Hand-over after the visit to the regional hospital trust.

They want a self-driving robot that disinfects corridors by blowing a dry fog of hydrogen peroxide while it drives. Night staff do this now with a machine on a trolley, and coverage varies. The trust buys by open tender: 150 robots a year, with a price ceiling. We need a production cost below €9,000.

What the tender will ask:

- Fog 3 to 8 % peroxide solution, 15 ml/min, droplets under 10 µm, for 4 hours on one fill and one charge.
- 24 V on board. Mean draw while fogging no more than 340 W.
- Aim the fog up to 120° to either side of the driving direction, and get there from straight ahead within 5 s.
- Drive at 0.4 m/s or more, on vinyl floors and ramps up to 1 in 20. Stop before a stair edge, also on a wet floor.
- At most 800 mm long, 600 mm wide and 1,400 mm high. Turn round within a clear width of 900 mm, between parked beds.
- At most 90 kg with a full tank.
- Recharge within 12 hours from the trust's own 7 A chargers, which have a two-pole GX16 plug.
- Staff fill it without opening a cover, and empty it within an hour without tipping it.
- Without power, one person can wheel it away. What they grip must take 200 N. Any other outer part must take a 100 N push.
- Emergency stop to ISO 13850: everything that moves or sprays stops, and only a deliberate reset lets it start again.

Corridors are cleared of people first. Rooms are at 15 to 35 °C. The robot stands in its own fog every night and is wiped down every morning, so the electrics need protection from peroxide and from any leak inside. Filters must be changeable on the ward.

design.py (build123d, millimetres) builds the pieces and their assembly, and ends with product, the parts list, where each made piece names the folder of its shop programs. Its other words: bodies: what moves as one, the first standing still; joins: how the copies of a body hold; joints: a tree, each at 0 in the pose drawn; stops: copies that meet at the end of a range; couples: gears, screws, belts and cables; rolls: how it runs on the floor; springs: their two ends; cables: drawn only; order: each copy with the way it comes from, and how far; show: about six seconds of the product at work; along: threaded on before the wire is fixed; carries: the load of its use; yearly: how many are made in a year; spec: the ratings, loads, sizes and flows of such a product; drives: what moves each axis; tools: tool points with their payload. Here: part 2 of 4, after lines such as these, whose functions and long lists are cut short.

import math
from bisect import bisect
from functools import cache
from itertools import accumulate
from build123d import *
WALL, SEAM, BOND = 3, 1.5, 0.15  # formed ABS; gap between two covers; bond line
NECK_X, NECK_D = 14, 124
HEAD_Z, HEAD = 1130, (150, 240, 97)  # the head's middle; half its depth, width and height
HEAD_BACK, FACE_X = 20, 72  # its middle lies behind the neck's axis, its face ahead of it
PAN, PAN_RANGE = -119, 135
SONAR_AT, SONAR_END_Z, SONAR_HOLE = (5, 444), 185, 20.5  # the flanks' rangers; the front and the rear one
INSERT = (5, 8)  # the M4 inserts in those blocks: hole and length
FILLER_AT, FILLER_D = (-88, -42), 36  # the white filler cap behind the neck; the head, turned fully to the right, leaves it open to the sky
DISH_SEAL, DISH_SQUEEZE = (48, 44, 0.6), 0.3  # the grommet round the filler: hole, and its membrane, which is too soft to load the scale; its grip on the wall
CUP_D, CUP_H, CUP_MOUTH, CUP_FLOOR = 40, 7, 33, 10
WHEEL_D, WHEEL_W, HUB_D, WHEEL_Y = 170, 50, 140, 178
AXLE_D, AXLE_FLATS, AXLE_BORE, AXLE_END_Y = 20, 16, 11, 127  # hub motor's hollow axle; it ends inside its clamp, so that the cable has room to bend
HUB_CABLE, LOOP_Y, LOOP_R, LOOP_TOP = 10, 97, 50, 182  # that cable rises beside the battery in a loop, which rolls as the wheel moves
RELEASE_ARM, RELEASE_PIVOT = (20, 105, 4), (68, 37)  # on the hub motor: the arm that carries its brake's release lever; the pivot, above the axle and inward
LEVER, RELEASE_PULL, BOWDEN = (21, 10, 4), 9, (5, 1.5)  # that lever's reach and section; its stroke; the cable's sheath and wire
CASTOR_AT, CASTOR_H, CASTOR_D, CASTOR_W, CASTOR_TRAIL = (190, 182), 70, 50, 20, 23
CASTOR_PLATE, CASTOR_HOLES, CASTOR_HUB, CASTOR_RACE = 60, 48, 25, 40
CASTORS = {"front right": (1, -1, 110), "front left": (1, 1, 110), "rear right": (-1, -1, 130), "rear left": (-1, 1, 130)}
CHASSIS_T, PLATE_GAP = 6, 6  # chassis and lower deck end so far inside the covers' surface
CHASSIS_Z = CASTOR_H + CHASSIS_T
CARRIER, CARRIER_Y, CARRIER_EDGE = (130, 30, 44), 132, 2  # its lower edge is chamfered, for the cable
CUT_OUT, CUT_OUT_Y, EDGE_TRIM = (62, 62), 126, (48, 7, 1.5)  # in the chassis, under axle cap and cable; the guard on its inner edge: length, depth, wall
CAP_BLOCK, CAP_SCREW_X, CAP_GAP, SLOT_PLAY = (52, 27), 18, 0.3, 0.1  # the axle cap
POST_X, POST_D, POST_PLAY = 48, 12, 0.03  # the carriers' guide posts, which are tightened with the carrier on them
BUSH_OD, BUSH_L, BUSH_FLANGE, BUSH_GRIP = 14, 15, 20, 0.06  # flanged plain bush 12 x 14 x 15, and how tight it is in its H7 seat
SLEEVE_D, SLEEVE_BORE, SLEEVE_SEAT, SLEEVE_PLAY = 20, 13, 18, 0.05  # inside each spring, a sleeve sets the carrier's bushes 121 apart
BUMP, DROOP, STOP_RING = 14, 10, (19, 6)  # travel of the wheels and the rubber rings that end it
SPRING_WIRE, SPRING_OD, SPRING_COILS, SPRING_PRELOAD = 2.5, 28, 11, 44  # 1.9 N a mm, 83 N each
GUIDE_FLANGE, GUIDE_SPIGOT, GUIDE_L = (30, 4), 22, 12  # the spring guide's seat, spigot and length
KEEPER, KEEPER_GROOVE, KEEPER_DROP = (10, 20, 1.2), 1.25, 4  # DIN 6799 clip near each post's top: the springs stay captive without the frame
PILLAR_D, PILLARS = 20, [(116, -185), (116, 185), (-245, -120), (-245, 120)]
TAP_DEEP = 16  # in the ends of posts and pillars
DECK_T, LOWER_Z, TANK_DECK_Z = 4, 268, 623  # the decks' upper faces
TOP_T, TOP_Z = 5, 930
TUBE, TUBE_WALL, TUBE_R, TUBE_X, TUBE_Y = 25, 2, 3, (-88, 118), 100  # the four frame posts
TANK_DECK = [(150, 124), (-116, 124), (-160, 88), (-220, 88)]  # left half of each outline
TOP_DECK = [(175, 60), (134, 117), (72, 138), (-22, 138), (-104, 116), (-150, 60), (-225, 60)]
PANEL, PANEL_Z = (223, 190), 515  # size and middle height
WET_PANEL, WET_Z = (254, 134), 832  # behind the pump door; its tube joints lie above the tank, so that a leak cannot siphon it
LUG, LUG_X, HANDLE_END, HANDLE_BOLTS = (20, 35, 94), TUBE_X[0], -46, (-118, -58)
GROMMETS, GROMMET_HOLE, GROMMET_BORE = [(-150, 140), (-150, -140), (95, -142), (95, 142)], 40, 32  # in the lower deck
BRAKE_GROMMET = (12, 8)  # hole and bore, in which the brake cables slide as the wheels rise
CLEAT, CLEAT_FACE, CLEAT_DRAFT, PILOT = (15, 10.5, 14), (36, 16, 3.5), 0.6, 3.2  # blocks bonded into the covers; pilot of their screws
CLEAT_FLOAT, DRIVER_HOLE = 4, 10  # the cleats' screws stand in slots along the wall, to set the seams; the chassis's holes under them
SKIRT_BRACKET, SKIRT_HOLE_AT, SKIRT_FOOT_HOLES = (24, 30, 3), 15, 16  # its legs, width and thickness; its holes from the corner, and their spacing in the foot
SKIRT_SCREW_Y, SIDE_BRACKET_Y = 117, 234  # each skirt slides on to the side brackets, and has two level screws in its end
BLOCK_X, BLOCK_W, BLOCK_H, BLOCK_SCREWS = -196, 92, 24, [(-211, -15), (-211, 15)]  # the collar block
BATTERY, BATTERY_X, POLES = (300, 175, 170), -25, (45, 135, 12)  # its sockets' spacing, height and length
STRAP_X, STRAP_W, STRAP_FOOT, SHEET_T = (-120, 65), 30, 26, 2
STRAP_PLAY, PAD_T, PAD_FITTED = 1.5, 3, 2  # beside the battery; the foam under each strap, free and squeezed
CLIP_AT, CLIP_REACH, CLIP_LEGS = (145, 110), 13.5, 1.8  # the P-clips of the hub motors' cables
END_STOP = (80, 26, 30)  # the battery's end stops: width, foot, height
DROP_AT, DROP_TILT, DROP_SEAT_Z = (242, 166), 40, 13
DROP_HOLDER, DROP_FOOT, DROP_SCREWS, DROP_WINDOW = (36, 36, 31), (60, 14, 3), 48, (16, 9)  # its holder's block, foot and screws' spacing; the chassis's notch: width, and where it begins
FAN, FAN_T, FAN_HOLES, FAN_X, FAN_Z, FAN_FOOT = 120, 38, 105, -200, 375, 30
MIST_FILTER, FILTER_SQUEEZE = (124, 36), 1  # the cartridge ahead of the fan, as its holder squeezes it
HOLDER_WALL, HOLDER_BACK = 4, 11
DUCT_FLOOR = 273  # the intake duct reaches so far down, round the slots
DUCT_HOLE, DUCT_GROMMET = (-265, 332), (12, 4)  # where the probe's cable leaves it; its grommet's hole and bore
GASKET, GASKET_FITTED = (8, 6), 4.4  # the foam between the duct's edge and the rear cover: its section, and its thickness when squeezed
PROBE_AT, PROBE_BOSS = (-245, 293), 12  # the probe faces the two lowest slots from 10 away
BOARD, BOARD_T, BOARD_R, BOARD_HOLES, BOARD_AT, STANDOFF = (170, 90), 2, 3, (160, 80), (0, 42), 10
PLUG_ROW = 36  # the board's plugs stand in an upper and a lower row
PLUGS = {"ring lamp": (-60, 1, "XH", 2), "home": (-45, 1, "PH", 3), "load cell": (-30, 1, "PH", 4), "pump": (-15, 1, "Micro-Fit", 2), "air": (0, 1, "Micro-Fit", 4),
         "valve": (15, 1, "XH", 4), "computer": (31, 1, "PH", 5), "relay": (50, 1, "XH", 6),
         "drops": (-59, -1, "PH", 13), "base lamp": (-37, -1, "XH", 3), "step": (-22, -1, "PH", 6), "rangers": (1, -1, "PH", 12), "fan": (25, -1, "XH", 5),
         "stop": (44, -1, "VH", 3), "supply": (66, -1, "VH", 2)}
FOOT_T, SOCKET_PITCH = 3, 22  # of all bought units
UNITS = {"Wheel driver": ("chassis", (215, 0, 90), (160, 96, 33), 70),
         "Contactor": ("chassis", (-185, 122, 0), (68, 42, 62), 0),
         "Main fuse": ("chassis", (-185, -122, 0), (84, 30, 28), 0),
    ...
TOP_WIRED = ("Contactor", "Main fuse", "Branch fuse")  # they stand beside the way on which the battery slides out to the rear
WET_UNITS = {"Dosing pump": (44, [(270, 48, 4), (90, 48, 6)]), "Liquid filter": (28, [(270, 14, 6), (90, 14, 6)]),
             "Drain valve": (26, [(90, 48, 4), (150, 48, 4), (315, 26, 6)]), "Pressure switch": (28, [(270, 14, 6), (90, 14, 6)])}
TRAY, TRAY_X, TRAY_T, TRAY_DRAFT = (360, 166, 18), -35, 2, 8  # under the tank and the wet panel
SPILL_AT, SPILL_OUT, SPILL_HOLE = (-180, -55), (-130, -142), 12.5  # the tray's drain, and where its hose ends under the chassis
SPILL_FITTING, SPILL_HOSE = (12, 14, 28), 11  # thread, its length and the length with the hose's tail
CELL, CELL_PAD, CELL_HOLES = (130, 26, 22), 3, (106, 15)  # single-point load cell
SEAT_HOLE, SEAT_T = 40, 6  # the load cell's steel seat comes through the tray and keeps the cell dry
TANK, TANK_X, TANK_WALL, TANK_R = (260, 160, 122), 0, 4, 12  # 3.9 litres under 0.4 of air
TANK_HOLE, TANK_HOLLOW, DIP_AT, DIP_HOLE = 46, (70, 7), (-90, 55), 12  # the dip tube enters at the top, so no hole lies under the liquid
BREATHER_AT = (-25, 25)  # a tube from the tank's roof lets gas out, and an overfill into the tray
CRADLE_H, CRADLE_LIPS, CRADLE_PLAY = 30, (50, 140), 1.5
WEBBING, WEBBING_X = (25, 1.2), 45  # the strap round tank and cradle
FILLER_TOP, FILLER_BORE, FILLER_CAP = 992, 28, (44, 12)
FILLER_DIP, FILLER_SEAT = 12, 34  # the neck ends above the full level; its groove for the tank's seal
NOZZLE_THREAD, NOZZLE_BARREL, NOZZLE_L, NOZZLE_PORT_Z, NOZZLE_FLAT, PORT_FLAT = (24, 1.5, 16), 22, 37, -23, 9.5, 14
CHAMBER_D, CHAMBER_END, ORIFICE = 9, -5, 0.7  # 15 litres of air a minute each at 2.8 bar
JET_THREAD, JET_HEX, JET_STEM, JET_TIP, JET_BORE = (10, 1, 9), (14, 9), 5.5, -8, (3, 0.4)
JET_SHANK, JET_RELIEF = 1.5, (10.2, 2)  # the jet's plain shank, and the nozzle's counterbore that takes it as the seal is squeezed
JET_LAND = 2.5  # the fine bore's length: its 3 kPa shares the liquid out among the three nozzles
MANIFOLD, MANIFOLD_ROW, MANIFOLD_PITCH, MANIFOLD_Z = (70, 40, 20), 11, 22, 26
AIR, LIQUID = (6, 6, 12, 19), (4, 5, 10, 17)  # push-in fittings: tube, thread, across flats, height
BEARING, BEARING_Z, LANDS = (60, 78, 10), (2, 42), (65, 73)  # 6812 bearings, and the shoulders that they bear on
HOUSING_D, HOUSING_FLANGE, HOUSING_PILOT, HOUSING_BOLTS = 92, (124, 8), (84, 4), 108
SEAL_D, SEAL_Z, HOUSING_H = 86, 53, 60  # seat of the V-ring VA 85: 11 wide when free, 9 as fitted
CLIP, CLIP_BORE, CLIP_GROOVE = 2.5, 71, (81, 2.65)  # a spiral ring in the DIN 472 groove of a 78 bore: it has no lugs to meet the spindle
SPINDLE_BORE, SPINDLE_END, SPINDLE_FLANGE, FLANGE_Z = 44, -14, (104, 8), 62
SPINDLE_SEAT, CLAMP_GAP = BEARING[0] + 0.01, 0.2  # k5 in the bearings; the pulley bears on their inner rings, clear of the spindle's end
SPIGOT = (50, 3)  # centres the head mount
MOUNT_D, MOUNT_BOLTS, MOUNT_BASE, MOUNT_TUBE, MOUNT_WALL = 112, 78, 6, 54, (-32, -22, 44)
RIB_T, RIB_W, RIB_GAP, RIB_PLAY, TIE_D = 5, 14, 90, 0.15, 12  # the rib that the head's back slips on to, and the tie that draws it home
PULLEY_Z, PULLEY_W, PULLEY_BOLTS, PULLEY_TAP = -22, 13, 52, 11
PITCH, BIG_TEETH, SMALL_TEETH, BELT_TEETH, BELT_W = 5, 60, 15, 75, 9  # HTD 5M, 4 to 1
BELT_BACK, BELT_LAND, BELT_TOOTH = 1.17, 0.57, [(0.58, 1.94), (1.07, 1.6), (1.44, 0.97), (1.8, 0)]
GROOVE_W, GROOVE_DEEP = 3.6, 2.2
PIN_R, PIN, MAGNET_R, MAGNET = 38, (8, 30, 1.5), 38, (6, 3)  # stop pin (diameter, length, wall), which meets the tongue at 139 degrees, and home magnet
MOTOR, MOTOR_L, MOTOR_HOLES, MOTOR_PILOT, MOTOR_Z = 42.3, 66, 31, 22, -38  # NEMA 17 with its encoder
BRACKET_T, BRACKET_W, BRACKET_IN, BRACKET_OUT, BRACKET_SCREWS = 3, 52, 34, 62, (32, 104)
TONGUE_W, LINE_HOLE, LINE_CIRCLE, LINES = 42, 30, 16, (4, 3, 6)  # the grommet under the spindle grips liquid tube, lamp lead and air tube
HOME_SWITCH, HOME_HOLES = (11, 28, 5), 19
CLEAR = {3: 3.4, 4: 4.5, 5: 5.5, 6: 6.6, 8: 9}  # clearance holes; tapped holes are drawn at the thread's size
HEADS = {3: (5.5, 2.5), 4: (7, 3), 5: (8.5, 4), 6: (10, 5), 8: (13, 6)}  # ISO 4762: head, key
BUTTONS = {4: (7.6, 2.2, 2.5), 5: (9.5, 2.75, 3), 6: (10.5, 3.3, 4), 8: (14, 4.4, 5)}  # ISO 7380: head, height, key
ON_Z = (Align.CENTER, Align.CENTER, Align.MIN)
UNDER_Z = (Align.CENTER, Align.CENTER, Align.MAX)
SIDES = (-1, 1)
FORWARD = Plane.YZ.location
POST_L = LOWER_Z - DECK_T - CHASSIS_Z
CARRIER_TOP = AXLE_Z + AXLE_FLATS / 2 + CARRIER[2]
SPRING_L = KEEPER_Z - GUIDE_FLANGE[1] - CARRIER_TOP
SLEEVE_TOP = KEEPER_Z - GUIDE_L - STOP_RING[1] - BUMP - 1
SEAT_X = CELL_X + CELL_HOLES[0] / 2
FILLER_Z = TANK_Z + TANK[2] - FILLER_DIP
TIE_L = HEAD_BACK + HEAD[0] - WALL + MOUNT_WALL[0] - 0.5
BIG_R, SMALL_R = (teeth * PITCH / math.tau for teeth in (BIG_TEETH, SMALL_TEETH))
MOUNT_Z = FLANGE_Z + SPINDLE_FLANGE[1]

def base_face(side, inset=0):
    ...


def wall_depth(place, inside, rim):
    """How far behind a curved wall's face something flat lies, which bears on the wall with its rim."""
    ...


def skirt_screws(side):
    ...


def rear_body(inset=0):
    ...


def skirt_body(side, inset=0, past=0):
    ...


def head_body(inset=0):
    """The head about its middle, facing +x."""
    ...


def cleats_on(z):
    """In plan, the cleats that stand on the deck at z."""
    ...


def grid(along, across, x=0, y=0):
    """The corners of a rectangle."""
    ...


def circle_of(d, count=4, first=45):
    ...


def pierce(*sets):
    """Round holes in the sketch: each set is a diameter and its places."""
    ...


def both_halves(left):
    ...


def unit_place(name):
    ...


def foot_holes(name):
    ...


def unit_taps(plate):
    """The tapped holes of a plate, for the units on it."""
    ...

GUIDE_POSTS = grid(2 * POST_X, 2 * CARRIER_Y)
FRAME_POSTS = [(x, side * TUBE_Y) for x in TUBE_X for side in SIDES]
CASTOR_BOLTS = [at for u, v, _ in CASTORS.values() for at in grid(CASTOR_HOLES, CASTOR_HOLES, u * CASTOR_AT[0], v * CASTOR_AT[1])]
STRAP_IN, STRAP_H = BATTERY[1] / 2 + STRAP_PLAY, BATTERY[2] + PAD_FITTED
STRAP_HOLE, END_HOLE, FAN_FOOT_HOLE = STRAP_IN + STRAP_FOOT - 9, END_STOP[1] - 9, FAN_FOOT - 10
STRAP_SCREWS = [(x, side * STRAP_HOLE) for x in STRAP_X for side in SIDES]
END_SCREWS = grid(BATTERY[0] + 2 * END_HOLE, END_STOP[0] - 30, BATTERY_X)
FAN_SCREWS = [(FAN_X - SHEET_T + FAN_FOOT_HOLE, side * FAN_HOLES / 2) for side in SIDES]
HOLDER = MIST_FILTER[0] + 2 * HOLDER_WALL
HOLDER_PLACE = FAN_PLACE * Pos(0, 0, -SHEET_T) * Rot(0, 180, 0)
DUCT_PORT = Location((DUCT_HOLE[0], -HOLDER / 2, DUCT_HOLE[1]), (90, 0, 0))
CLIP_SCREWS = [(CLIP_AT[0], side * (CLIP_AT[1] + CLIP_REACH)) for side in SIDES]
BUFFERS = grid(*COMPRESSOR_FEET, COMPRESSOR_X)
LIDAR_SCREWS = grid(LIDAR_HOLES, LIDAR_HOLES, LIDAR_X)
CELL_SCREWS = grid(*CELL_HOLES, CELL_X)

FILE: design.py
DROP_CORNERS = [Location((u * DROP_AT[0], v * DROP_AT[1], CHASSIS_Z), (0, 0, v * (90 - 45 * u))) for u, v, _ in CASTORS.values()]  # each x points outward
DROP_SEAT = Location((0, 0, DROP_SEAT_Z), (0, 180 - DROP_TILT, 0))
DROP_TAPS = [tuple((p * Pos(0, side * DROP_SCREWS / 2)).position)[:2] for p in DROP_CORNERS for side in SIDES]
BRAKE_WAYS = [(0, side * (WHEEL_Y - RELEASE_PIVOT[1] - LEVER[0])) for side in SIDES]
SKIRT_FEET = [Location((side * SKIRT_FOOT_HOLES / 2, SKIRT_BRACKET[2], SKIRT_HOLE_AT), (-90, 0, 0)) for side in SIDES]


@cache
def skirt_brackets():
    """Two behind each skirt's end, and one on each flank."""
    ends = [p * Pos(0, -SKIRT_HOLE_AT, -wall_depth(p, skirt_body(side, WALL, 1), grid(SKIRT_BRACKET[1], 0))) for side in (0, 180) for p in skirt_screws(side)]
    flanks = [Rot(0, 0, side * 90) * Pos(SIDE_BRACKET_Y, 0, CHASSIS_Z) * FORWARD for side in SIDES]
    return [p * Rot(0, 180, 0) for p in ends + flanks]


def skirt_feet():
    return [tuple((p * foot).position)[:2] for p in skirt_brackets() for foot in SKIRT_FEET]


def plate_outline():
    with BuildSketch() as outline:
        add(base_face(0, PLATE_GAP))
        add(base_face(180, PLATE_GAP))
    return outline.sketch


def make_chassis():
    with BuildPart() as chassis:
        with BuildSketch():
            add(plate_outline())
            with Locations((0, -WHEEL_Y), (0, WHEEL_Y)):
                RectangleRounded(WHEEL_D + 12, WHEEL_W + 10, 8, mode=Mode.SUBTRACT)
            with Locations((0, -CUT_OUT_Y), (0, CUT_OUT_Y)):  # the axle caps and the cables dip through
                RectangleRounded(*CUT_OUT, 6, mode=Mode.SUBTRACT)
            with Locations(*[Pos(0, 0, -CHASSIS_Z) * p for p in DROP_CORNERS]):  # the drop sensors look through these
                SlotCenterPoint((DROP_HOLDER[0], 0), (DROP_WINDOW[1], 0), DROP_WINDOW[0], mode=Mode.SUBTRACT)
            with Locations(*cleats_on(LOWER_Z)):  # a straight driver reaches the covers' screws through these
                Circle(DRIVER_HOLE / 2, mode=Mode.SUBTRACT)
            pierce((CLEAR[6], CASTOR_BOLTS + GUIDE_POSTS), (CLEAR[8], PILLARS), (SPILL_HOLE, [SPILL_OUT]),
                   (5, STRAP_SCREWS + END_SCREWS + CLIP_SCREWS), (4, unit_taps("chassis") + skirt_feet() + DROP_TAPS))
        extrude(amount=-CHASSIS_T, dir=(0, 0, 1))
    return chassis.part


def make_lower_deck():
    with BuildPart() as deck:
        with BuildSketch():
            add(plate_outline())
            with GridLocations(1, 22, 1, 3):  # cooling air leaves downward
                SlotOverall(90, 10, mode=Mode.SUBTRACT)
            with Locations(*cleats_on(LOWER_Z)):
                SlotCenterToCenter(CLEAT_FLOAT, CLEAR[4], rotation=90, mode=Mode.SUBTRACT)
            pierce((CLEAR[6], GUIDE_POSTS + BUFFERS), (CLEAR[8], PILLARS), (CLEAR[3], LIDAR_SCREWS), (GROMMET_HOLE, GROMMETS), (BRAKE_GROMMET[0], BRAKE_WAYS),
                   (7, FRAME_POSTS), (4, FAN_SCREWS))
        extrude(amount=-DECK_T, dir=(0, 0, 1))
    return deck.part


def make_tank_deck():
    with BuildPart() as deck:
        with BuildSketch() as plan:
            Polygon(*both_halves(TANK_DECK), align=None)
            fillet(plan.vertices(), 12)
            with Locations(*FRAME_POSTS):
                RectangleRounded(TUBE + 0.3, TUBE + 0.3, TUBE_R, mode=Mode.SUBTRACT)
            pierce((CLEAR[6], CELL_SCREWS[2:]), (SPILL_HOLE, [SPILL_AT]))
        extrude(amount=-DECK_T)
    return deck.part


def make_top_deck():
    with BuildPart() as deck:
        with BuildSketch() as plan:
            Polygon(*both_halves(TOP_DECK), align=None)
            fillet(plan.vertices(), 10)
            with Locations(*cleats_on(TOP_Z)):
                SlotCenterToCenter(CLEAT_FLOAT, CLEAR[4], rotation=90, mode=Mode.SUBTRACT)
            pierce((HOUSING_PILOT[0] + 0.4, [(NECK_X, 0)]), (FILLER_D + 4, [FILLER_AT]), (CLEAR[4], BLOCK_SCREWS),
                   (CLEAR[5], [(NECK_X + x, y) for x, y in circle_of(HOUSING_BOLTS)]), (5, grid(*BRACKET_SCREWS, NECK_X + CENTRES)))
        extrude(amount=-TOP_T)
    return deck.part


def panel(name, size, more=()):
    with BuildPart() as plate:
        with BuildSketch():
            RectangleRounded(*size, 5)
            pierce((4, unit_taps(name)), *more)
        extrude(amount=-DECK_T)
    return plate.part


def make_right_panel():
    return panel("right panel", PANEL)


def make_left_panel():
    return panel("left panel", PANEL, [(3, grid(*BOARD_HOLES, *BOARD_AT))])


def make_wet_panel():
    return panel("wet panel", WET_PANEL)


def make_frame_post():
    with BuildPart() as post:
        with BuildSketch():
            RectangleRounded(TUBE, TUBE, TUBE_R)
            RectangleRounded(TUBE - 2 * TUBE_WALL, TUBE - 2 * TUBE_WALL, TUBE_R - TUBE_WALL, mode=Mode.SUBTRACT)
        extrude(amount=TOP_Z - TOP_T - LOWER_Z)
    return post.part


def make_handle_lug():
    with BuildPart() as lug:
        Box(*LUG)
        with Locations(*[Location((0, 0, x - LUG_X), (0, 90, 0)) for x in HANDLE_BOLTS]):
            Hole(4)
    return lug.part


def bent_strip(line, t, width):
    """Sheet bent along x; line is the middle of its section (y, z). The inside radius is one thickness."""
    points = [Vector(p) for p in line]
    lefts = [Vector(), *(Vector(a.Y - b.Y, b.X - a.X).normalized() for a, b in zip(points, points[1:])), Vector()]
    faces = {side: [p + (u + v) * side * t / 2 for p, u, v in zip(points, lefts, lefts[1:])] for side in SIDES}
    with BuildPart() as strip:
        with BuildSketch(Plane.YZ.offset(-width / 2)):
            Polygon(*faces[-1], *faces[1][::-1], align=None)
        extrude(amount=width, dir=(1, 0, 0))
        for side in SIDES:
            for k, corner in enumerate(faces[side][1:-1], 1):
                inner = lefts[k].cross(lefts[k + 1]).Z * side > 0
                fillet(strip.edges().filter_by(Axis.X).sort_by_distance((0, corner.X, corner.Y))[0], t if inner else 2 * t)
    return strip.part


def hat(half_in, half_out, web_z, foot_z, t):
    left = [(half_in + t / 2, web_z), (half_in + t / 2, foot_z), (half_out, foot_z)]
    return [(-y, z) for y, z in left[::-1]] + left


def make_battery_strap():
    with BuildPart() as strap:
        add(bent_strip(hat(STRAP_IN, STRAP_IN + STRAP_FOOT, STRAP_H + SHEET_T / 2, SHEET_T / 2, SHEET_T), SHEET_T, STRAP_W))
        with Locations((0, -STRAP_HOLE), (0, STRAP_HOLE)):
            Hole(CLEAR[5] / 2, 10)
    return strap.part


def angle(foot, height, width, t=SHEET_T):
    return bent_strip([(foot, t / 2), (t / 2, t / 2), (t / 2, height)], t, width)


def make_skirt_bracket():
    """The tapped leg lies behind the skirt, at z = 0; the slotted one stands on the chassis."""
    leg, width, t = SKIRT_BRACKET
    with BuildPart() as bracket:
        add(angle(leg, leg, width, t))
        with Locations((0, SKIRT_HOLE_AT)):
            Hole(2)
        with BuildSketch(*SKIRT_FEET):
            SlotCenterToCenter(2, CLEAR[4], rotation=90)
        extrude(amount=-t, mode=Mode.SUBTRACT)
    return bracket.part


def make_battery_stop():
    with BuildPart() as stop:
        add(angle(END_STOP[1], END_STOP[2], END_STOP[0]))
        with BuildSketch():  # slots, so that it is set against the battery
            with Locations(*[(side * (END_STOP[0] - 30) / 2, END_HOLE) for side in SIDES]):
                SlotCenterToCenter(4, CLEAR[5], rotation=90)
        extrude(amount=SHEET_T, mode=Mode.SUBTRACT)
    return stop.part


def make_drop_holder():
    """The sensor's flange is sunk into the block, and its nut lies on the sloping top."""
    with BuildPart() as holder:
        Box(*DROP_HOLDER, align=ON_Z)
        split(bisect_by=Plane(DROP_SEAT * Pos(0, 0, -HOLDER_WALL)), keep=Keep.TOP)
        with BuildSketch():
            SlotOverall(*DROP_FOOT[:2], rotation=90)
            pierce((CLEAR[4], [(0, side * DROP_SCREWS / 2) for side in SIDES]))
        extrude(amount=DROP_FOOT[2])
        with Locations(DROP_SEAT):
            Cylinder(SONAR_HOLE / 2 + 3, 2 * DROP_HOLDER[0], align=ON_Z, mode=Mode.SUBTRACT)
            Hole(SONAR_HOLE / 2, 2 * HOLDER_WALL)
    return holder.part


def make_fan_bracket():
    with BuildPart() as bracket:
        add(angle(FAN_FOOT, FAN_Z - LOWER_Z + HOLDER / 2, HOLDER))
        with Locations(*[(y, FAN_FOOT_HOLE) for _, y in FAN_SCREWS]):
            Hole(CLEAR[4] / 2, 10)
        with Locations(Location((0, 0, FAN_Z - LOWER_Z), (90, 0, 0))):
            Hole(FAN / 2 - 3, 5)
            with Locations(*grid(FAN_HOLES, FAN_HOLES)):
                Hole(CLEAR[4] / 2, 5)
    return bracket.part


def duct_section(inset=0):
    """The duct's mouth, about the fan's axis."""
    with BuildSketch() as section:
        with Locations((0, HOLDER / 2 - inset)):
            Rectangle(HOLDER - 2 * inset, FAN_Z + HOLDER / 2 - DUCT_FLOOR - 2 * inset, align=(Align.CENTER, Align.MAX))
    return section.sketch


def behind_cover(gap):
    """About the holder's origin, all that lies further than gap inside the rear cover."""
    return rear_body(WALL + gap).moved(HOLDER_PLACE.inverse())


def make_filter_holder():
    """A closed duct from the rear cover's slots to the fan: only room air reaches the probe, and all air for the body passes the cartridge,
    which is drawn up and out through the service door."""
    size, thick = MIST_FILTER
    bosses = [HOLDER_PLACE.inverse() * unit_place("Peroxide probe") * Pos(*at) for at in foot_holes("Peroxide probe")]
    with BuildPart() as holder:
        extrude(duct_section(), FAN)
        add(behind_cover(GASKET_FITTED), mode=Mode.INTERSECT)
        extrude(duct_section(HOLDER_WALL).moved(Pos(0, 0, HOLDER_WALL)), FAN, mode=Mode.SUBTRACT)
        Box(HOLDER, HOLDER, HOLDER_BACK + thick + HOLDER_WALL, align=ON_Z)
        with Locations((0, -size / 2, HOLDER_BACK)):
            Box(size, 2 * size, thick, align=(Align.CENTER, Align.MIN, Align.MIN), mode=Mode.SUBTRACT)
        with Locations((0, 0, HOLDER_BACK)):
            Box(size - 2 * HOLDER_WALL, size - 2 * HOLDER_WALL, 2 * thick, align=ON_Z, mode=Mode.SUBTRACT)
        Hole(FAN / 2 - 3)
        with Locations(*grid(FAN_HOLES, FAN_HOLES)):
            Hole(CLEAR[4] / 2, HOLDER_BACK)
            add(hexagon(7.4, HOLDER_WALL, HOLDER_BACK), mode=Mode.SUBTRACT)  # the fan's nuts
        with Locations(*bosses):
            Cylinder(PROBE_BOSS / 2, bosses[0].position.Z, align=UNDER_Z)
            Hole(INSERT[0] / 2, INSERT[1] + 1)
        with Locations(HOLDER_PLACE.inverse() * DUCT_PORT):
            Hole(DUCT_GROMMET[0] / 2, 2 * HOLDER_WALL)
    return holder.part


def make_duct_gasket():
    """Stuck inside the rear cover, round its slots; the duct's edge presses into its middle."""
    with BuildPart() as gasket:
        extrude(duct_section((HOLDER_WALL - GASKET[0]) / 2), FAN)
        extrude(duct_section((HOLDER_WALL + GASKET[0]) / 2), FAN, mode=Mode.SUBTRACT)
        add(behind_cover(0), mode=Mode.INTERSECT)
        add(behind_cover(GASKET[1]), mode=Mode.SUBTRACT)
    return gasket.part


def plug_at(name):
    x, row, *_ = PLUGS[name]
    return x, row * PLUG_ROW


def make_controller_board():
    with BuildPart() as board:
        with BuildSketch():
            RectangleRounded(*BOARD, BOARD_R)
            pierce((3.2, grid(*BOARD_HOLES)))
        extrude(amount=BOARD_T)
    return board.part


# ---------------------------------------------------------------- suspension
def turned(*profile):
    """A piece turned about z from its half section (diameter, z)."""
    with BuildPart() as piece:
        with BuildSketch(Plane.XZ):
            Polygon(*[(d / 2, z) for d, z in profile], align=None)
        revolve(axis=Axis.Z)
    return piece.part


def tube(outer, bore, length, z=0):
    return turned((bore, z), (outer, z), (outer, z + length), (bore, z + length))


def stay(d, thread, length=POST_L):
    """A bar that is tapped at both ends."""
    with BuildPart() as bar:
        Cylinder(d / 2, length, align=ON_Z)
        chamfer(bar.edges().filter_by(GeomType.CIRCLE), 0.5)
        with Locations((0, 0, 0), (0, 0, length)):
            Hole(thread / 2, TAP_DEEP)
    return bar.part


KEEPER_TOP = POST_L - KEEPER_DROP + KEEPER[2]


def make_guide_post():
    with BuildPart() as post:
        add(stay(POST_D - POST_PLAY, 6))
        add(tube(KEEPER[1], KEEPER[0], KEEPER_GROOVE, KEEPER_TOP - KEEPER_GROOVE), mode=Mode.SUBTRACT)
    return post.part


def make_pillar():
    return stay(PILLAR_D, 8)


def make_wheel_carrier():
    """About the axle, whose upper flat it lies on."""
    with BuildPart() as carrier:
        with BuildSketch(Plane.XY.offset(AXLE_FLATS / 2)):
            RectangleRounded(*CARRIER[:2], 6)
        extrude(amount=CARRIER[2])
        chamfer(carrier.edges().group_by(Axis.Z)[0], CARRIER_EDGE)
        with Locations((-POST_X, 0), (POST_X, 0)):
            Hole(SLEEVE_SEAT / 2)
        chamfer(carrier.edges().filter_by(GeomType.CIRCLE).filter_by(lambda e: abs(e.radius - SLEEVE_SEAT / 2) < 0.01), 0.5)
        with Locations(*[(side * CAP_SCREW_X, 0, AXLE_FLATS / 2) for side in SIDES]):
            Hole(3, TAP_DEEP)
    return carrier.part


def make_guide_sleeve():
    """Its shoulder stands on the carrier at z = 0; each end takes a bush."""
    seat_d, foot, top = SLEEVE_SEAT - SLEEVE_PLAY, -CARRIER[2], SLEEVE_TOP - CARRIER_TOP
    return turned((BUSH_OD + 1, foot), (seat_d - 1, foot), (seat_d, foot + 0.5), (seat_d, 0), (SLEEVE_D, 0), (SLEEVE_D, top), (BUSH_OD + 1, top), (BUSH_OD, top - 0.5),
                  (BUSH_OD, top - BUSH_L), (SLEEVE_BORE, top - BUSH_L - 1), (SLEEVE_BORE, foot + BUSH_L + 1), (BUSH_OD, foot + BUSH_L), (BUSH_OD, foot + 0.5))


def make_axle_cap():
    with BuildPart() as cap:
        with BuildSketch(Plane.XY.offset(AXLE_FLATS / 2 - CAP_GAP)):
            RectangleRounded(CAP_BLOCK[0], CARRIER[1], 4)
        extrude(amount=-CAP_BLOCK[1])
        with Locations((0, 0, -AXLE_FLATS / 2)):
            Box(AXLE_D + SLOT_PLAY, 2 * CARRIER[1], AXLE_D, align=ON_Z, mode=Mode.SUBTRACT)
        with Locations((-CAP_SCREW_X, 0), (CAP_SCREW_X, 0)):
            Hole(CLEAR[6] / 2)
    return cap.part


def make_spring():
    return tube(SPRING_OD, SPRING_OD - 2 * SPRING_WIRE, SPRING_L)


def make_spring_guide():
    """Under the post's clip: the spring's seat, and the wheel's upper stop."""
    bore, (flange, thick) = POST_D + 0.5, GUIDE_FLANGE
    return turned((bore, 0), (flange, 0), (flange, -thick), (GUIDE_SPIGOT, -thick), (GUIDE_SPIGOT, 1 - GUIDE_L), (GUIDE_SPIGOT - 2, -GUIDE_L), (bore, -GUIDE_L))


def make_stop_ring():
    return tube(STOP_RING[0], POST_D - 0.4, STOP_RING[1])


# ---------------------------------------------------------------- head pan
def belt_centres():
    """The distance between the pulleys that the belt's length gives."""
    c = 90
    for _ in range(20):
        a = math.asin((BIG_R - SMALL_R) / c)
        c = (BELT_TEETH * PITCH - BIG_R * (math.pi + 2 * a) - SMALL_R * (math.pi - 2 * a)) / (2 * math.cos(a))
    return round(c, 2)


CENTRES = belt_centres()
BELT_SLANT = math.asin((BIG_R - SMALL_R) / CENTRES)
BELT_RUN = CENTRES * math.cos(BELT_SLANT)
FIRST_TOOTH = BIG_R * (math.pi / 2 - BELT_SLANT - math.radians(PAN)) % PITCH  # so that the belt's teeth lie in the grooves
ROTOR_TURN = math.degrees(math.pi / 2 - BELT_SLANT - (FIRST_TOOTH - BELT_RUN) % PITCH / SMALL_R)


def make_neck_housing():
    (flange, thick), (pilot, deep), clip_z = HOUSING_FLANGE, HOUSING_PILOT, BEARING_Z[1] + BEARING[2]
    with BuildPart() as housing:
        add(turned((LANDS[1], -deep), (pilot - 1, -deep), (pilot, 0.5 - deep), (pilot, 0), (flange, 0), (flange, thick), (HOUSING_D, thick),
                   (HOUSING_D, SEAL_Z), (SEAL_D, SEAL_Z), (SEAL_D, HOUSING_H - 1), (SEAL_D - 2, HOUSING_H),
                   (BEARING[1] + 2, HOUSING_H), (BEARING[1], HOUSING_H - 1), (BEARING[1], BEARING_Z[0]), (LANDS[1], BEARING_Z[0])))
        with Locations((0, 0, clip_z)):
            Cylinder(CLIP_GROOVE[0] / 2, CLIP_GROOVE[1], align=ON_Z, mode=Mode.SUBTRACT)
        with Locations(*circle_of(HOUSING_BOLTS)):
            Hole(2.5, thick)
    return housing.part


def make_spindle():
    shoulder, top = BEARING_Z[1] + BEARING[2], MOUNT_Z + SPIGOT[1]
    with BuildPart() as spindle:
        add(turned((SPINDLE_BORE, SPINDLE_END), (BEARING[0] - 1, SPINDLE_END), (SPINDLE_SEAT, SPINDLE_END + 0.5), (SPINDLE_SEAT, shoulder), (LANDS[0], shoulder),
                   (LANDS[0], FLANGE_Z), (SPINDLE_FLANGE[0], FLANGE_Z), (SPINDLE_FLANGE[0], MOUNT_Z - 0.5), (SPINDLE_FLANGE[0] - 1, MOUNT_Z),
                   (SPIGOT[0], MOUNT_Z), (SPIGOT[0], top - 0.5), (SPIGOT[0] - 1, top), (SPINDLE_BORE, top)))
        with Locations(*[(*at, MOUNT_Z) for at in circle_of(MOUNT_BOLTS)]):
            Hole(2.5, SPINDLE_FLANGE[1])
        with Locations(*[(*at, SPINDLE_END) for at in circle_of(PULLEY_BOLTS)]):
            Hole(2, PULLEY_TAP)
    return spindle.part


SPACER_L = BEARING_Z[1] - BEARING_Z[0] - BEARING[2]


def make_inner_spacer():
    return tube(LANDS[0], BEARING[0] + 0.2, SPACER_L)


def make_outer_spacer():
    return tube(BEARING[1] - 0.2, LANDS[1], SPACER_L)


def toothed_disc(teeth):
    """An HTD 5M pulley's section."""
    tip = teeth * PITCH / math.tau - BELT_LAND
    with BuildSketch() as disc:
        Circle(round(tip, 2))
        with PolarLocations(round(tip, 2) - GROOVE_DEEP + 4, teeth):
            SlotOverall(8, GROOVE_W, mode=Mode.SUBTRACT)
    return disc.sketch


def make_pan_pulley():
    """Screwed to the spindle's end; its hub clamps the bearings' inner rings."""
    with BuildPart() as pulley:
        extrude(toothed_disc(BIG_TEETH).moved(Pos(0, 0, PULLEY_Z)), PULLEY_W)
        with Locations((0, 0, PULLEY_Z)):
            Cylinder(LANDS[0] / 2, BEARING_Z[0] - PULLEY_Z, align=ON_Z)
            Hole(SPINDLE_BORE / 2)
            with Locations(*circle_of(PULLEY_BOLTS)):
                Hole(CLEAR[4] / 2)
            with Locations((-PIN_R, 0)):
                Hole(PIN[0] / 2)
            with Locations((MAGNET_R, 0)):
                Hole(MAGNET[0] / 2 + 0.05, MAGNET[1])
        with Locations((0, 0, SPINDLE_END - CLAMP_GAP)):
            Cylinder(BEARING[0] / 2 + 0.03, 30, align=ON_Z, mode=Mode.SUBTRACT)
    return pulley.part


def make_motor_bracket():
    """About the motor's flange. Its tongue carries the home switch, stops the pin and holds the lines under the spindle."""
    top = -TOP_T - MOTOR_Z
    with BuildPart() as bracket:
        add(bent_strip(hat(BRACKET_IN, BRACKET_OUT, BRACKET_T / 2, top - BRACKET_T / 2, BRACKET_T), BRACKET_T, BRACKET_W))
        with BuildSketch():
            SlotCenterPoint((-CENTRES / 2, 0), (0, 0), TONGUE_W)
        extrude(amount=BRACKET_T)
        with BuildSketch():
            with Locations((-CENTRES, 0)):
                Circle(LINE_HOLE / 2)
            Circle(MOTOR_PILOT / 2 + 0.15)
            with Locations(*grid(MOTOR_HOLES, MOTOR_HOLES)):
                Circle(CLEAR[3] / 2)
            with Locations(*[(MAGNET_R - CENTRES, side * HOME_HOLES / 2) for side in SIDES]):
                Circle(1.5)
            with Locations(*grid(*BRACKET_SCREWS)):  # slots, to tension the belt
                SlotCenterToCenter(5, CLEAR[5])
        extrude(amount=top, mode=Mode.SUBTRACT)
    return bracket.part


def make_head_mount():
    """On the spindle's flange: a saddle for the head's front, and a wall for the manifold and the tie."""
    middle = HEAD_Z - TOP_Z - MOUNT_Z
    back, front, width = MOUNT_WALL
    with BuildPart() as mount:
        add(turned((SPINDLE_BORE, 0), (MOUNT_D, 0), (MOUNT_D, 60), (MOUNT_D - 10, 60), (MOUNT_D - 10, MOUNT_BASE), (SPINDLE_BORE, MOUNT_BASE)))
        add(head_body(-BOND).moved(Pos(-HEAD_BACK, 0, middle)), mode=Mode.SUBTRACT)
        with BuildSketch(Plane.YZ.offset(-HEAD_BACK)):  # the head's back slides off over this
            with Locations((0, middle)):
                Ellipse(*(v + 0.6 for v in HEAD[1:]))
        extrude(amount=-MOUNT_D, mode=Mode.SUBTRACT)
        add(tube(MOUNT_TUBE, SPINDLE_BORE, 55))
        with Locations((back, 0, 0)):
            Box(front - back, width, middle + MANIFOLD_Z + MANIFOLD[1] / 2, align=(Align.MIN, Align.CENTER, Align.MIN))
        Hole(SPIGOT[0] / 2 + 0.25, SPIGOT[1] + 0.6)
        with Locations(Pos(front, 0, middle) * FORWARD):
            Hole(CLEAR[5] / 2, front - back)
        with Locations(*circle_of(MOUNT_BOLTS)):
            Hole(CLEAR[5] / 2, MOUNT_BASE)
        with Locations(*[Pos(front, side * MANIFOLD_PITCH / 2, middle + MANIFOLD_Z) * FORWARD for side in SIDES]):
            Hole(PILOT / 2, front - back)
    return mount.part


def make_head_tie():
    return stay(TIE_D, 5, TIE_L)


# ---------------------------------------------------------------- fog unit
def drill_point(d):
    return d / 2 / math.tan(math.radians(59))


def make_nozzle():
    """The cup lies on the face plate at z = 0. Air enters at the side, meets the jet's liquid, and leaves by the orifice."""
    (thread, _, threaded), jet = NOZZLE_THREAD, JET_THREAD
    with BuildPart() as nozzle:
        add(turned((ORIFICE, 1), (CUP_FLOOR, 1), (CUP_MOUTH, CUP_H), (CUP_D - 3, CUP_H), (CUP_D, CUP_H - 1.5), (CUP_D, 0), (thread, 0), (thread, 1 - threaded),
                   (NOZZLE_BARREL, -threaded), (NOZZLE_BARREL, -NOZZLE_L), (jet[0], -NOZZLE_L), (jet[0], jet[2] - NOZZLE_L), (CHAMBER_D, jet[2] - NOZZLE_L),
                   (CHAMBER_D, CHAMBER_END), (ORIFICE, CHAMBER_END + drill_point(CHAMBER_D - ORIFICE))))
        with Locations((0, 0, -NOZZLE_L)):
            Hole(JET_RELIEF[0] / 2, JET_RELIEF[1])
        with Locations(NOZZLE_PORT):
            Box(NOZZLE_BARREL, PORT_FLAT, 5, align=ON_Z, mode=Mode.SUBTRACT)
            Hole(AIR[1] / 2, NOZZLE_FLAT)
    return nozzle.part


NOZZLE_PORT = Plane((0, NOZZLE_FLAT, NOZZLE_PORT_Z), (-1, 0, 0), (0, 1, 0)).location
JET_SEAT = -NOZZLE_L - 1
JET_END = JET_SEAT - JET_HEX[1]

def make_jet():
    """Screwed into the nozzle's back with PTFE paste, against galling; it brings the liquid to the orifice."""
    thread, _, length = JET_THREAD
    with BuildPart() as jet:
        with BuildSketch(Plane.XY.offset(JET_END)):
            RegularPolygon(JET_HEX[0] / 2, 6, major_radius=False)
        extrude(amount=JET_HEX[1])
        add(turned((0, JET_SEAT), (thread, JET_SEAT), (thread, JET_SEAT + length - 0.7), (thread - 1.4, JET_SEAT + length), (JET_STEM, JET_SEAT + length),
                   (JET_STEM, JET_TIP - 2.5), (2.5, JET_TIP), (0, JET_TIP)))
        with Locations((0, 0, JET_END)):
            Hole(JET_BORE[1] / 2)
            Hole(JET_BORE[0] / 2, JET_TIP - JET_LAND - JET_END)
            Hole(LIQUID[1] / 2, 6)
    return jet.part


def manifold_ports(fitting):
    """The inlet and the three outlets of the air row, which is the upper one, or of the liquid row."""
    side = 1 if fitting == AIR else -1
    inlet = Location((side * MANIFOLD[0] / 2, side * MANIFOLD_ROW, MANIFOLD[2] / 2), (0, side * 90, 0))
    return [inlet] + [Pos(k * MANIFOLD_PITCH, side * MANIFOLD_ROW, MANIFOLD[2]) for k in (-1, 0, 1)]


GALLERY_L = MANIFOLD[0] / 2 + MANIFOLD_PITCH + 1.5
CORE = {5: 4.2, 6: 5}  # tapping drills of the fittings' threads


def make_manifold():
    with BuildPart() as block:
        Box(*MANIFOLD, align=ON_Z)
        for fitting in (AIR, LIQUID):
            inlet, *outlets = manifold_ports(fitting)
            with Locations(inlet):
                Hole(CORE[fitting[1]] / 2, GALLERY_L)
            with Locations(*outlets):
                Hole(CORE[fitting[1]] / 2, MANIFOLD[2] / 2)
            with Locations(inlet, *outlets):
                Hole(fitting[1] / 2, 6)
        with Locations(*[(side * MANIFOLD_PITCH / 2, 0) for side in SIDES]):
            Hole(CLEAR[4] / 2)
    return block.part


def tank_body(inset=0):
    with BuildPart() as body:
        with Locations((0, 0, inset)):
            Box(*(v - 2 * inset for v in TANK), align=ON_Z)
        fillet(body.edges(), TANK_R - inset)
        with Locations((0, 0, inset)):  # a hollow over the cradle's screws
            Cone((TANK_HOLLOW[0] + inset / 2) / 2, (TANK_HOLLOW[0] + inset / 2) / 2 - 2 * TANK_HOLLOW[1], TANK_HOLLOW[1], align=ON_Z, mode=Mode.SUBTRACT)
    return body.part


TANK_PORTS = [Pos(*at, TANK[2]) for at in (DIP_AT, BREATHER_AT)]
TANK_MOUTH = Pos(FILLER_AT[0] - TANK_X, FILLER_AT[1], TANK[2])


def make_tank():
    with BuildPart() as tank:
        add(tank_body())
        add(tank_body(TANK_WALL), mode=Mode.SUBTRACT)
        with Locations(TANK_MOUTH):
            Hole(TANK_HOLE / 2, 2 * TANK_WALL)
        with Locations(*TANK_PORTS):
            Hole(DIP_HOLE / 2, 2 * TANK_WALL)
    return tank.part


def make_tank_cradle():
    length, width = (v + 2 * CRADLE_PLAY for v in TANK[:2])
    with BuildPart() as cradle:
        with BuildSketch():
            RectangleRounded(length - 2 * SHEET_T, width - 2 * SHEET_T, 8)
        extrude(amount=SHEET_T)
        for turn, span, lip in ((90, length, CRADLE_LIPS[0]), (0, width, CRADLE_LIPS[1])):
            edge = (span + SHEET_T) / 2
            add(bent_strip([(-edge, CRADLE_H), (-edge, SHEET_T / 2), (edge, SHEET_T / 2), (edge, CRADLE_H)], SHEET_T, lip).rotate(Axis.Z, turn))
        with Locations(*[(0, y) for _, y in CELL_SCREWS[:2]]):
            Hole(CLEAR[6] / 2)
    return cradle.part


def tray_body(inset=0, past=0):
    """past carries the walls on beyond the rim."""
    grow = past * math.tan(math.radians(TRAY_DRAFT)) - inset
    with BuildPart() as body:
        with BuildSketch(Plane.XY.offset(TRAY[2] + past)):
            RectangleRounded(TRAY[0] + 2 * grow, TRAY[1] + 2 * grow, 20 + grow)
        extrude(amount=inset - TRAY[2] - past, taper=TRAY_DRAFT)
        fillet(body.edges().group_by(Axis.Z)[0], 6 - inset)
    return body.part


def make_drip_tray():
    with BuildPart() as tray:
        add(tray_body())
        add(tray_body(TRAY_T), mode=Mode.SUBTRACT)
        with Locations((SEAT_X - TRAY_X, 0)):
            Hole(SEAT_HOLE / 2)
        with Locations((SPILL_AT[0] - TRAY_X, SPILL_AT[1])):
            Hole(SPILL_HOLE / 2)
    return tray.part


def make_cell_seat():
    """Between load cell and deck, so that no plastic is clamped; the tray is sealed round it."""
    with BuildPart() as disc:
        with BuildSketch():
            Circle(SEAT_HOLE / 2 - BOND)
            pierce((CLEAR[6], [(0, side * CELL_HOLES[1] / 2) for side in SIDES]))
        extrude(amount=SEAT_T)
    return disc.part


def make_filler_neck():
    """The tank's seal snaps into its groove, so that the cap neither pulls it out nor pushes it in."""
    length, low, high = FILLER_TOP - FILLER_Z, FILLER_DIP - TANK_WALL - 2.5, FILLER_DIP + 2
    return turned((FILLER_BORE, 0), (FILLER_D - 4, 0), (FILLER_D, 4), (FILLER_D, low), (FILLER_SEAT, low), (FILLER_SEAT, high), (FILLER_D, high), (FILLER_D, length),
                  (FILLER_BORE + 2, length), (FILLER_BORE, length - 1))


def make_filler_cap():
    """A plug with an O-ring and a vent hole; its shoulder lies at z = 0."""
    d, h = FILLER_CAP
    plug, groove = FILLER_BORE - 0.2, FILLER_BORE - 3.2
    return turned((2, -14), (plug - 2, -14), (plug, -13), (plug, -9.4), (groove, -9.4), (groove, -6.6), (plug, -6.6), (plug, 0), (d, 0), (d, h - 2), (d - 4, h), (2, h))


# ---------------------------------------------------------------- bought parts
def hexagon(flats, z0, z1):
    return Solid.extrude(Face(Wire.make_polygon([(*at, z0) for at in circle_of(flats / math.cos(math.pi / 6), 6, 0)])), (0, 0, z1 - z0))


@cache
def make_cap_screw(d, length):
    with BuildPart() as screw:
        add(turned((0, -length), (0.78 * d, -length), (d, 0.11 * d - length), (d, 0), (HEADS[d][0], 0), (HEADS[d][0], 0.9 * d), (HEADS[d][0] - 0.16 * d, d), (0, d)))
        add(hexagon(HEADS[d][1], 0.45 * d, d), mode=Mode.SUBTRACT)
    return screw.part


@cache
def make_button_screw(d, length):
    head, high, key = BUTTONS[d]
    with BuildPart() as screw:
        add(turned((0, -length), (0.78 * d, -length), (d, 0.11 * d - length), (d, 0), (head, 0), (head, 0.15 * high), (0.88 * head, 0.5 * high), (1.3 * key, high), (0, high)))
        add(hexagon(key, 0.35 * high, high), mode=Mode.SUBTRACT)
    return screw.part


@cache
def make_tapping_screw(length):
    with BuildPart() as screw:
        add(turned((0, -length), (0.8, -length), (4.2, 3.4 - length), (4.2, 0), (8, 0), (8, 2), (5.2, 3.5), (0, 3.5)))
        with Locations((0, 0, 3.5), Location((0, 0, 3.5), (0, 0, 90))):
            Box(4, 0.9, 4, mode=Mode.SUBTRACT)
    return screw.part


@cache
def make_nut(d, flats, high, collar=0):
    with BuildPart() as nut:
        add(hexagon(flats, 0, high))
        if collar:
            Cylinder(0.47 * flats, high + collar, align=ON_Z)
        Hole(d / 2)
    return nut.part


def make_washer():
    return tube(10, 5.3, 1)


def make_insert():
    return tube(INSERT[0], 4, INSERT[1], -INSERT[1])


def make_ring_nut(d, outer, high):
    with BuildPart() as nut:
        add(tube(outer, d, high))
        with PolarLocations(outer / 2, 12):
            Hole(1)
    return nut.part


def make_standoff():
    """M3, male at the foot and tapped at the top."""
    with BuildPart() as standoff:
        add(hexagon(5.5, 0, STANDOFF))
        Cylinder(1.5, 6, align=UNDER_Z)
        with Locations((0, 0, STANDOFF)):
            Hole(1.5, 7)
    return standoff.part


@cache
def make_fitting(kind):
    hose, thread, flats, high = kind
    with BuildPart() as fitting:
        add(hexagon(flats, 0, 4))
        add(turned((0, 1 - thread), (thread, 1 - thread), (thread, 0), (flats - 0.4, 0), (flats - 0.4, high - 2.5), (hose + 2, high - 2.5), (hose + 2, high - 1.2), (flats - 1, high - 1.2), (flats - 1, high), (0, high)))
        Hole(thread / 4)
        with Locations((0, 0, high)):
            Hole(hose / 2, high - 3)
    return fitting.part


def make_outlet_fitting():
    with BuildPart() as fitting:
        add(make_fitting(AIR))
        add(make_nut(AIR[0], AIR[2], 10).moved(Pos(0, 0, AIR[3] - 10)))  # its union nut
    return fitting.part


def make_grommet(hole, bore, thick):
    return turned((bore, 2), (hole + 6, 2), (hole + 6, 0), (hole, 0), (hole, -thick), (hole + 2.4, -thick), (hole + 2.4, -thick - 0.8), (hole - 1, -thick - 2.5), (bore, -thick - 2.5))


def make_dish_seal():
    hole, bore, skin_t = DISH_SEAL
    with BuildPart() as seal:
        add(make_grommet(hole, bore, WALL - DISH_SQUEEZE))
        add(tube(hole, FILLER_D - 0.6, skin_t))
    return seal.part


def make_spill_fitting():
    """Its flange lies on z = 0; the hose is pushed over its tail."""
    d, threaded, length = SPILL_FITTING
    return turned((7, 1), (18, 1), (20, 0.5), (20, 0), (d, 0), (d, -threaded), (9, -threaded), (9, 4 - length), (10, 4 - length), (8.4, -length), (7, -length))


def make_line_grommet():
    with BuildPart() as grommet:
        add(make_grommet(LINE_HOLE, 0, BRACKET_T))
        for d, at in zip(LINES, circle_of(LINE_CIRCLE, 3, 60)):
            with Locations(at):
                Hole(d / 2)
    return grommet.part


P_CLIP_D = HUB_CABLE  # diameter of the cable, pipe or hose that it holds
P_CLIP_W = 12  # width of the steel band
P_CLIP_T = 0.8  # thickness of the band
P_CLIP_LINER = 1.5  # thickness of the rubber under the band
P_CLIP_BEND = 1.5  # inner radius of the upper leg's bend
P_CLIP_HOLE = 5.3  # screw hole
P_CLIP_HX = CLIP_REACH  # from the bundle's axis to the screw
P_CLIP_END = CLIP_REACH + 6  # from the bundle's axis to the legs' end
P_CLIP_RUN = 4.0  # straight rubber on the lower leg
P_CLIP_ARC = 275  # how far the rubber goes round the loop
P_CLIP_WIDE = 14.4  # width over the rubber


def make_p_clip_band():
    r, b = P_CLIP_D / 2 + P_CLIP_LINER + P_CLIP_T / 2, P_CLIP_BEND + P_CLIP_T / 2  # to the middle of the band: the loop, the upper leg's bend
    zl, zu = r + P_CLIP_T / 2, 1.5 * P_CLIP_T + 0.2
    fall = math.asin((zl - zu - b) / (r + b))
    xb = (r + b) * math.cos(fall)
    deg = math.degrees(fall)
    with BuildPart() as band:
        with BuildLine(Plane.XZ) as path:
            Line((P_CLIP_END, P_CLIP_T / 2), (0, P_CLIP_T / 2))
            CenterArc((0, zl), r, -90, -270 - deg)
            CenterArc((xb, zu + b), b, 180 - deg, 90 + deg)
            Line((xb, zu), (P_CLIP_END, zu))
        with BuildSketch(Plane(origin=(P_CLIP_END, 0, P_CLIP_T / 2), x_dir=(0, 1, 0), z_dir=(-1, 0, 0))):
            Rectangle(P_CLIP_W, P_CLIP_T)
        sweep(path=path.line)
        with Locations((P_CLIP_HX, 0)):
            Cylinder(P_CLIP_HOLE / 2, 10, mode=Mode.SUBTRACT)
        fillet(band.edges().filter_by(Axis.Z).group_by(Axis.X)[-1], 0.4 * P_CLIP_W)  # the legs' rounded ends
    return band.part


def make_p_clip_liner():
    r = P_CLIP_D / 2 + P_CLIP_LINER  # the band's inside
    zl = r + P_CLIP_T
    with BuildPart() as liner:
        with BuildSketch(Plane.YZ) as channel:  # a channel that grips the band's edges
            with Locations((0, (P_CLIP_T + P_CLIP_LINER - 0.8) / 2)):
                Rectangle(P_CLIP_WIDE, P_CLIP_T + P_CLIP_LINER + 0.8)
            with Locations((0, P_CLIP_T / 2)):
                Rectangle(P_CLIP_W + 0.1, P_CLIP_T + 0.1, mode=Mode.SUBTRACT)
            with Locations((0, -0.5)):
                Rectangle(P_CLIP_W - 4, 1.2, mode=Mode.SUBTRACT)
        extrude(amount=P_CLIP_RUN)
        revolve(channel.sketch, axis=Axis((0, 0, zl), (0, 1, 0)), revolution_arc=P_CLIP_ARC)
        split(bisect_by=Plane.XY)  # the screw presses the lips flat on the face below
    return liner.part


def make_edge_trim():
    """Pushed on to the chassis's edge, which lies at y = 0."""
    length, deep, wall = EDGE_TRIM
    with BuildPart() as trim:
        with Locations((0, wall, 0)):
            Box(length, deep, CHASSIS_T + 2 * wall, align=(Align.CENTER, Align.MAX, Align.CENTER))
        fillet(trim.edges().filter_by(Axis.X).group_by(Axis.Y)[-1], wall)
        Box(length, deep, CHASSIS_T - 0.3, align=(Align.CENTER, Align.MAX, Align.CENTER), mode=Mode.SUBTRACT)
    return trim.part


def make_battery_pad():
    with BuildPart() as pad:
        Box(STRAP_W, BATTERY[1] - 15, PAD_T, align=UNDER_Z)
    return pad.part


def make_tank_strap():
    """Drawn tight round the tank and its cradle."""
    lip, top = TANK[1] / 2 + CRADLE_PLAY + SHEET_T, TANK[2] + SHEET_T
    with BuildPart() as strap:
        with BuildSketch(Plane.YZ) as loop:
            half = [(lip, 0), (lip, CRADLE_H), (TANK[1] / 2 - 0.5, top)]
            Polygon(*half, *[(-y, z) for y, z in half[::-1]], align=None)
            fillet(loop.vertices().group_by(Axis.Y)[0], 2 * SHEET_T)
            fillet(loop.vertices().group_by(Axis.Y)[-1], TANK_R)
            inside = loop.face()
            offset(amount=WEBBING[1], kind=Kind.INTERSECTION)
            add(inside, mode=Mode.SUBTRACT)
        extrude(amount=WEBBING[0] / 2, both=True)
        with Locations((0, -25, top + WEBBING[1])):  # buckle
            Box(WEBBING[0] + 6, 28, 3, align=ON_Z)
    return strap.part


def make_o_ring(inner, cord):
    with BuildPart() as ring:
        Torus((inner + cord) / 2, cord / 2)
    return ring.part


def make_bush():
    return turned((POST_D + 0.04, 1), (BUSH_FLANGE, 1), (BUSH_FLANGE, 0), (BUSH_OD + BUSH_GRIP, 0), (BUSH_OD + BUSH_GRIP, 1.8 - BUSH_L), (BUSH_OD - 0.9, 1 - BUSH_L), (POST_D + 0.04, 1 - BUSH_L))


def make_spring_keeper():
    groove, outer, thick = KEEPER
    with BuildPart() as clip:
        add(tube(outer, groove, thick))
        Box(outer, 0.86 * groove, 3 * thick, align=(Align.MIN, Align.CENTER, Align.CENTER), mode=Mode.SUBTRACT)
    return clip.part


LEVER_PIVOT = Pos(0, *RELEASE_PIVOT) * FORWARD
CABLE_STOP = Location((0, RELEASE_ARM[1], RELEASE_PIVOT[1] + LEVER[0]), (-90, 0, 0))


def make_release_lever():
    """Part of the hub motor: pulled up, it lifts the brake's armature."""
    reach, width, thick = LEVER
    with BuildPart() as lever:
        with BuildSketch(LEVER_PIVOT):
            SlotCenterPoint((0, reach / 2), (0, 0), width)
            Circle(2.05, mode=Mode.SUBTRACT)
        extrude(amount=thick / 2, both=True)
    return lever.part


def make_wheel_stator():
    """The hub motor's axle and winding, about the wheel's middle; the axle points to +z."""
    shoulder, end = WHEEL_Y - CARRIER_Y - CARRIER[1] / 2, WHEEL_Y - AXLE_END_Y
    with BuildPart() as stator:
        add(turned((0, -19), (24, -19), (24, -13), (118, -13), (118, 13), (24, 13), (24, shoulder), (AXLE_D, shoulder), (AXLE_D, end), (0, end)))
        with Locations(*[(0, side * (AXLE_FLATS / 2 + 2), shoulder) for side in SIDES]):
            Box(AXLE_D, 4, end, align=ON_Z, mode=Mode.SUBTRACT)
        with Locations((0, 0, shoulder)):
            Box(*RELEASE_ARM, align=(Align.CENTER, Align.MIN, Align.MAX))
        with Locations((0, RELEASE_ARM[1], shoulder)):
            Box(RELEASE_ARM[0], RELEASE_ARM[2], CABLE_STOP.position.Z + 6 - shoulder, align=(Align.CENTER, Align.MAX, Align.MIN))
        with Locations(CABLE_STOP):
            add(tube(2 * BOWDEN[0], BOWDEN[0] + 0.2, 10))
            Hole(BOWDEN[1], RELEASE_ARM[2])
        with Locations(*[(side * (LEVER[2] / 2 + 1.7), RELEASE_PIVOT[0], shoulder) for side in SIDES]):  # the lever's fork and pin
            Box(3, LEVER[1], LEVER[1] + 1, align=ON_Z)
        with Locations(LEVER_PIVOT):
            Cylinder(2, 2 * LEVER[2])
        with Locations((0, 0, end)):  # the cable's way
            Hole(AXLE_BORE / 2, end - 13)
    return stator.part


def make_wheel_hub():
    half = WHEEL_W / 2 - 1
    with BuildPart() as hub:
        add(turned((0, -half - 1), (50, -half - 1), (56, 1 - half), (HUB_D - 22, 1 - half), (HUB_D - 18, -half), (HUB_D, -half), (HUB_D, half), (24.1, half), (24.1, 13.1),
                   (44, 13.1), (44, 19), (120, 19), (120, -17), (44, -17), (44, -13.1), (24.1, -13.1), (24.1, -19.5), (0, -19.5)))
        with Locations(*[(*at, -half) for at in circle_of(HUB_D - 9, 8, 0)]):  # the cover's screws lie in these
            Hole(2.5, 1.5)
    return hub.part


def make_tyre():
    with BuildPart() as tyre:
        add(tube(WHEEL_D, HUB_D, WHEEL_W, -WHEEL_W / 2))
        fillet(tyre.edges().filter_by(GeomType.CIRCLE).group_by(SortBy.RADIUS)[-1], 8)
    return tyre.part


def make_castor_plate():
    with BuildPart() as plate:
        with BuildSketch():
            RectangleRounded(CASTOR_PLATE, CASTOR_PLATE, 5)
            pierce((6.2, grid(CASTOR_HOLES, CASTOR_HOLES)))
        extrude(amount=-2)
        add(turned((0, -2), (29, -2), (37, -5.6), (8, -5.6), (8, -12.2), (11.6, -12.2), (7, -14), (0, -14)))
    return plate.part


CASTOR_AXLE = Location((-CASTOR_TRAIL, 0, CASTOR_D / 2 - CASTOR_H), (90, 0, 0))


def make_castor_fork():
    with BuildPart() as fork:
        with BuildSketch(Plane.XZ):
            with Locations((-CASTOR_TRAIL, CASTOR_D / 2 - CASTOR_H)):
                Circle(8)
            with Locations((0, -14)):
                Rectangle(CASTOR_RACE, 8)
            make_hull()
        extrude(amount=CASTOR_HUB / 2 + 2, both=True)
        with Locations((0, 0, -12)):
            Box(2 * CASTOR_H, CASTOR_HUB, CASTOR_H, align=UNDER_Z, mode=Mode.SUBTRACT)
        add(turned((0, -10), (CASTOR_RACE, -10), (37, -5.8), (0, -5.8)))
        Hole(4.1, 13)
        add([part.moved(CASTOR_AXLE) for part in (Solid.make_cylinder(3, 38, Plane.XY.offset(-19)), hexagon(10, 14.5, 18.4), hexagon(10, -18.4, -14.5))])
    return fork.part


def make_castor_wheel():
    with BuildPart() as wheel:
        with Locations(CASTOR_AXLE):
            Cylinder(CASTOR_D / 2, CASTOR_W)
            fillet(wheel.edges().filter_by(GeomType.CIRCLE), 3)
            with Locations((0, 0, -CASTOR_W / 2), (0, 0, CASTOR_W / 2)):
                Cylinder(17, 8, mode=Mode.SUBTRACT)
            Cylinder(7.4, CASTOR_HUB - 0.4)
            Hole(3.1)
    return wheel.part


def make_battery():
    with BuildPart() as battery:
        Box(*BATTERY, align=ON_Z)
        fillet(battery.edges().filter_by(Axis.X), 5)
        with Locations(*[(-BATTERY[0] / 2, k * POLES[0], POLES[1]) for k in (-1, 0, 1)]):  # sockets: plus, charger, minus
            Box(POLES[2], 24, 20, align=(Align.MAX, Align.CENTER, Align.CENTER))
    return battery.part


def unit_foot(name):
    size = UNITS[name][2]
    with BuildPart() as foot:
        with BuildSketch():
            RectangleRounded(*size[:2], 4)
            pierce((CLEAR[4], foot_holes(name)))
        extrude(amount=FOOT_T)
    return foot.part


def sockets(name, side):
    """The keyed sockets along one side of a unit, or along that side of its top."""
    length, width, high = UNITS[name][2]
    count = max((length - 30) // SOCKET_PITCH, 1)
    row = Pos(0, side * width / 4, high) if name in TOP_WIRED else Location((0, side * width / 2, high / 2), (-side * 90, 0, 0))
    return [row * Pos((k - (count - 1) / 2) * SOCKET_PITCH, 0) for k in range(count)]


def make_case(name, fins=0):
    """An electronic unit on its foot, with two rows of sockets let into it."""
    length, width, high = UNITS[name][2]
    with BuildPart() as case:
        add(unit_foot(name))
        Box(length - 24, width, high, align=ON_Z)
        with Locations(*sockets(name, -1), *sockets(name, 1)):
            Box(16, 10, 6, mode=Mode.SUBTRACT)
        if fins:
            with Locations((0, 0, high)), GridLocations((length - 34) / (fins - 1), 0, fins, 1):
                Box(4, width, 10, mode=Mode.SUBTRACT)
    return case.part


MOTOR_SOCKETS = [Location((side * (UNITS["Wheel driver"][2][0] / 2 - 12), 0, UNITS["Wheel driver"][2][2] / 2), (0, side * 90, 0)) for side in SIDES]


def make_wheel_driver():
    """Each end has a round socket for a hub motor."""
    with BuildPart() as driver:
        add(make_case("Wheel driver", 12))
        with Locations(*MOTOR_SOCKETS):
            Hole(HUB_CABLE / 2 + 3, 3)
    return driver.part


def wet_ports(name):
    d, ports = WET_UNITS[name]
    return [Location((0, 0, z), (0, 0, turn)) * FORWARD * Pos(0, 0, d / 2 + 8) for turn, z, _ in ports]


def make_wet_unit(name):
    """A round pump, filter, valve or pressure switch on its foot, with tube sockets round it."""
    (d, ports), high = WET_UNITS[name], UNITS[name][2][2]
    with BuildPart() as unit:
        add(unit_foot(name))
        Cylinder(d / 2, high, align=ON_Z)
        fillet(unit.edges().group_by(Axis.Z)[-1], 3)
        for place, (*_, hose) in zip(wet_ports(name), ports):
            with Locations(place):
                Cylinder(hose / 2 + 2, d / 2 + 8, align=UNDER_Z)
                Hole(hose / 2, 7)
    return unit.part
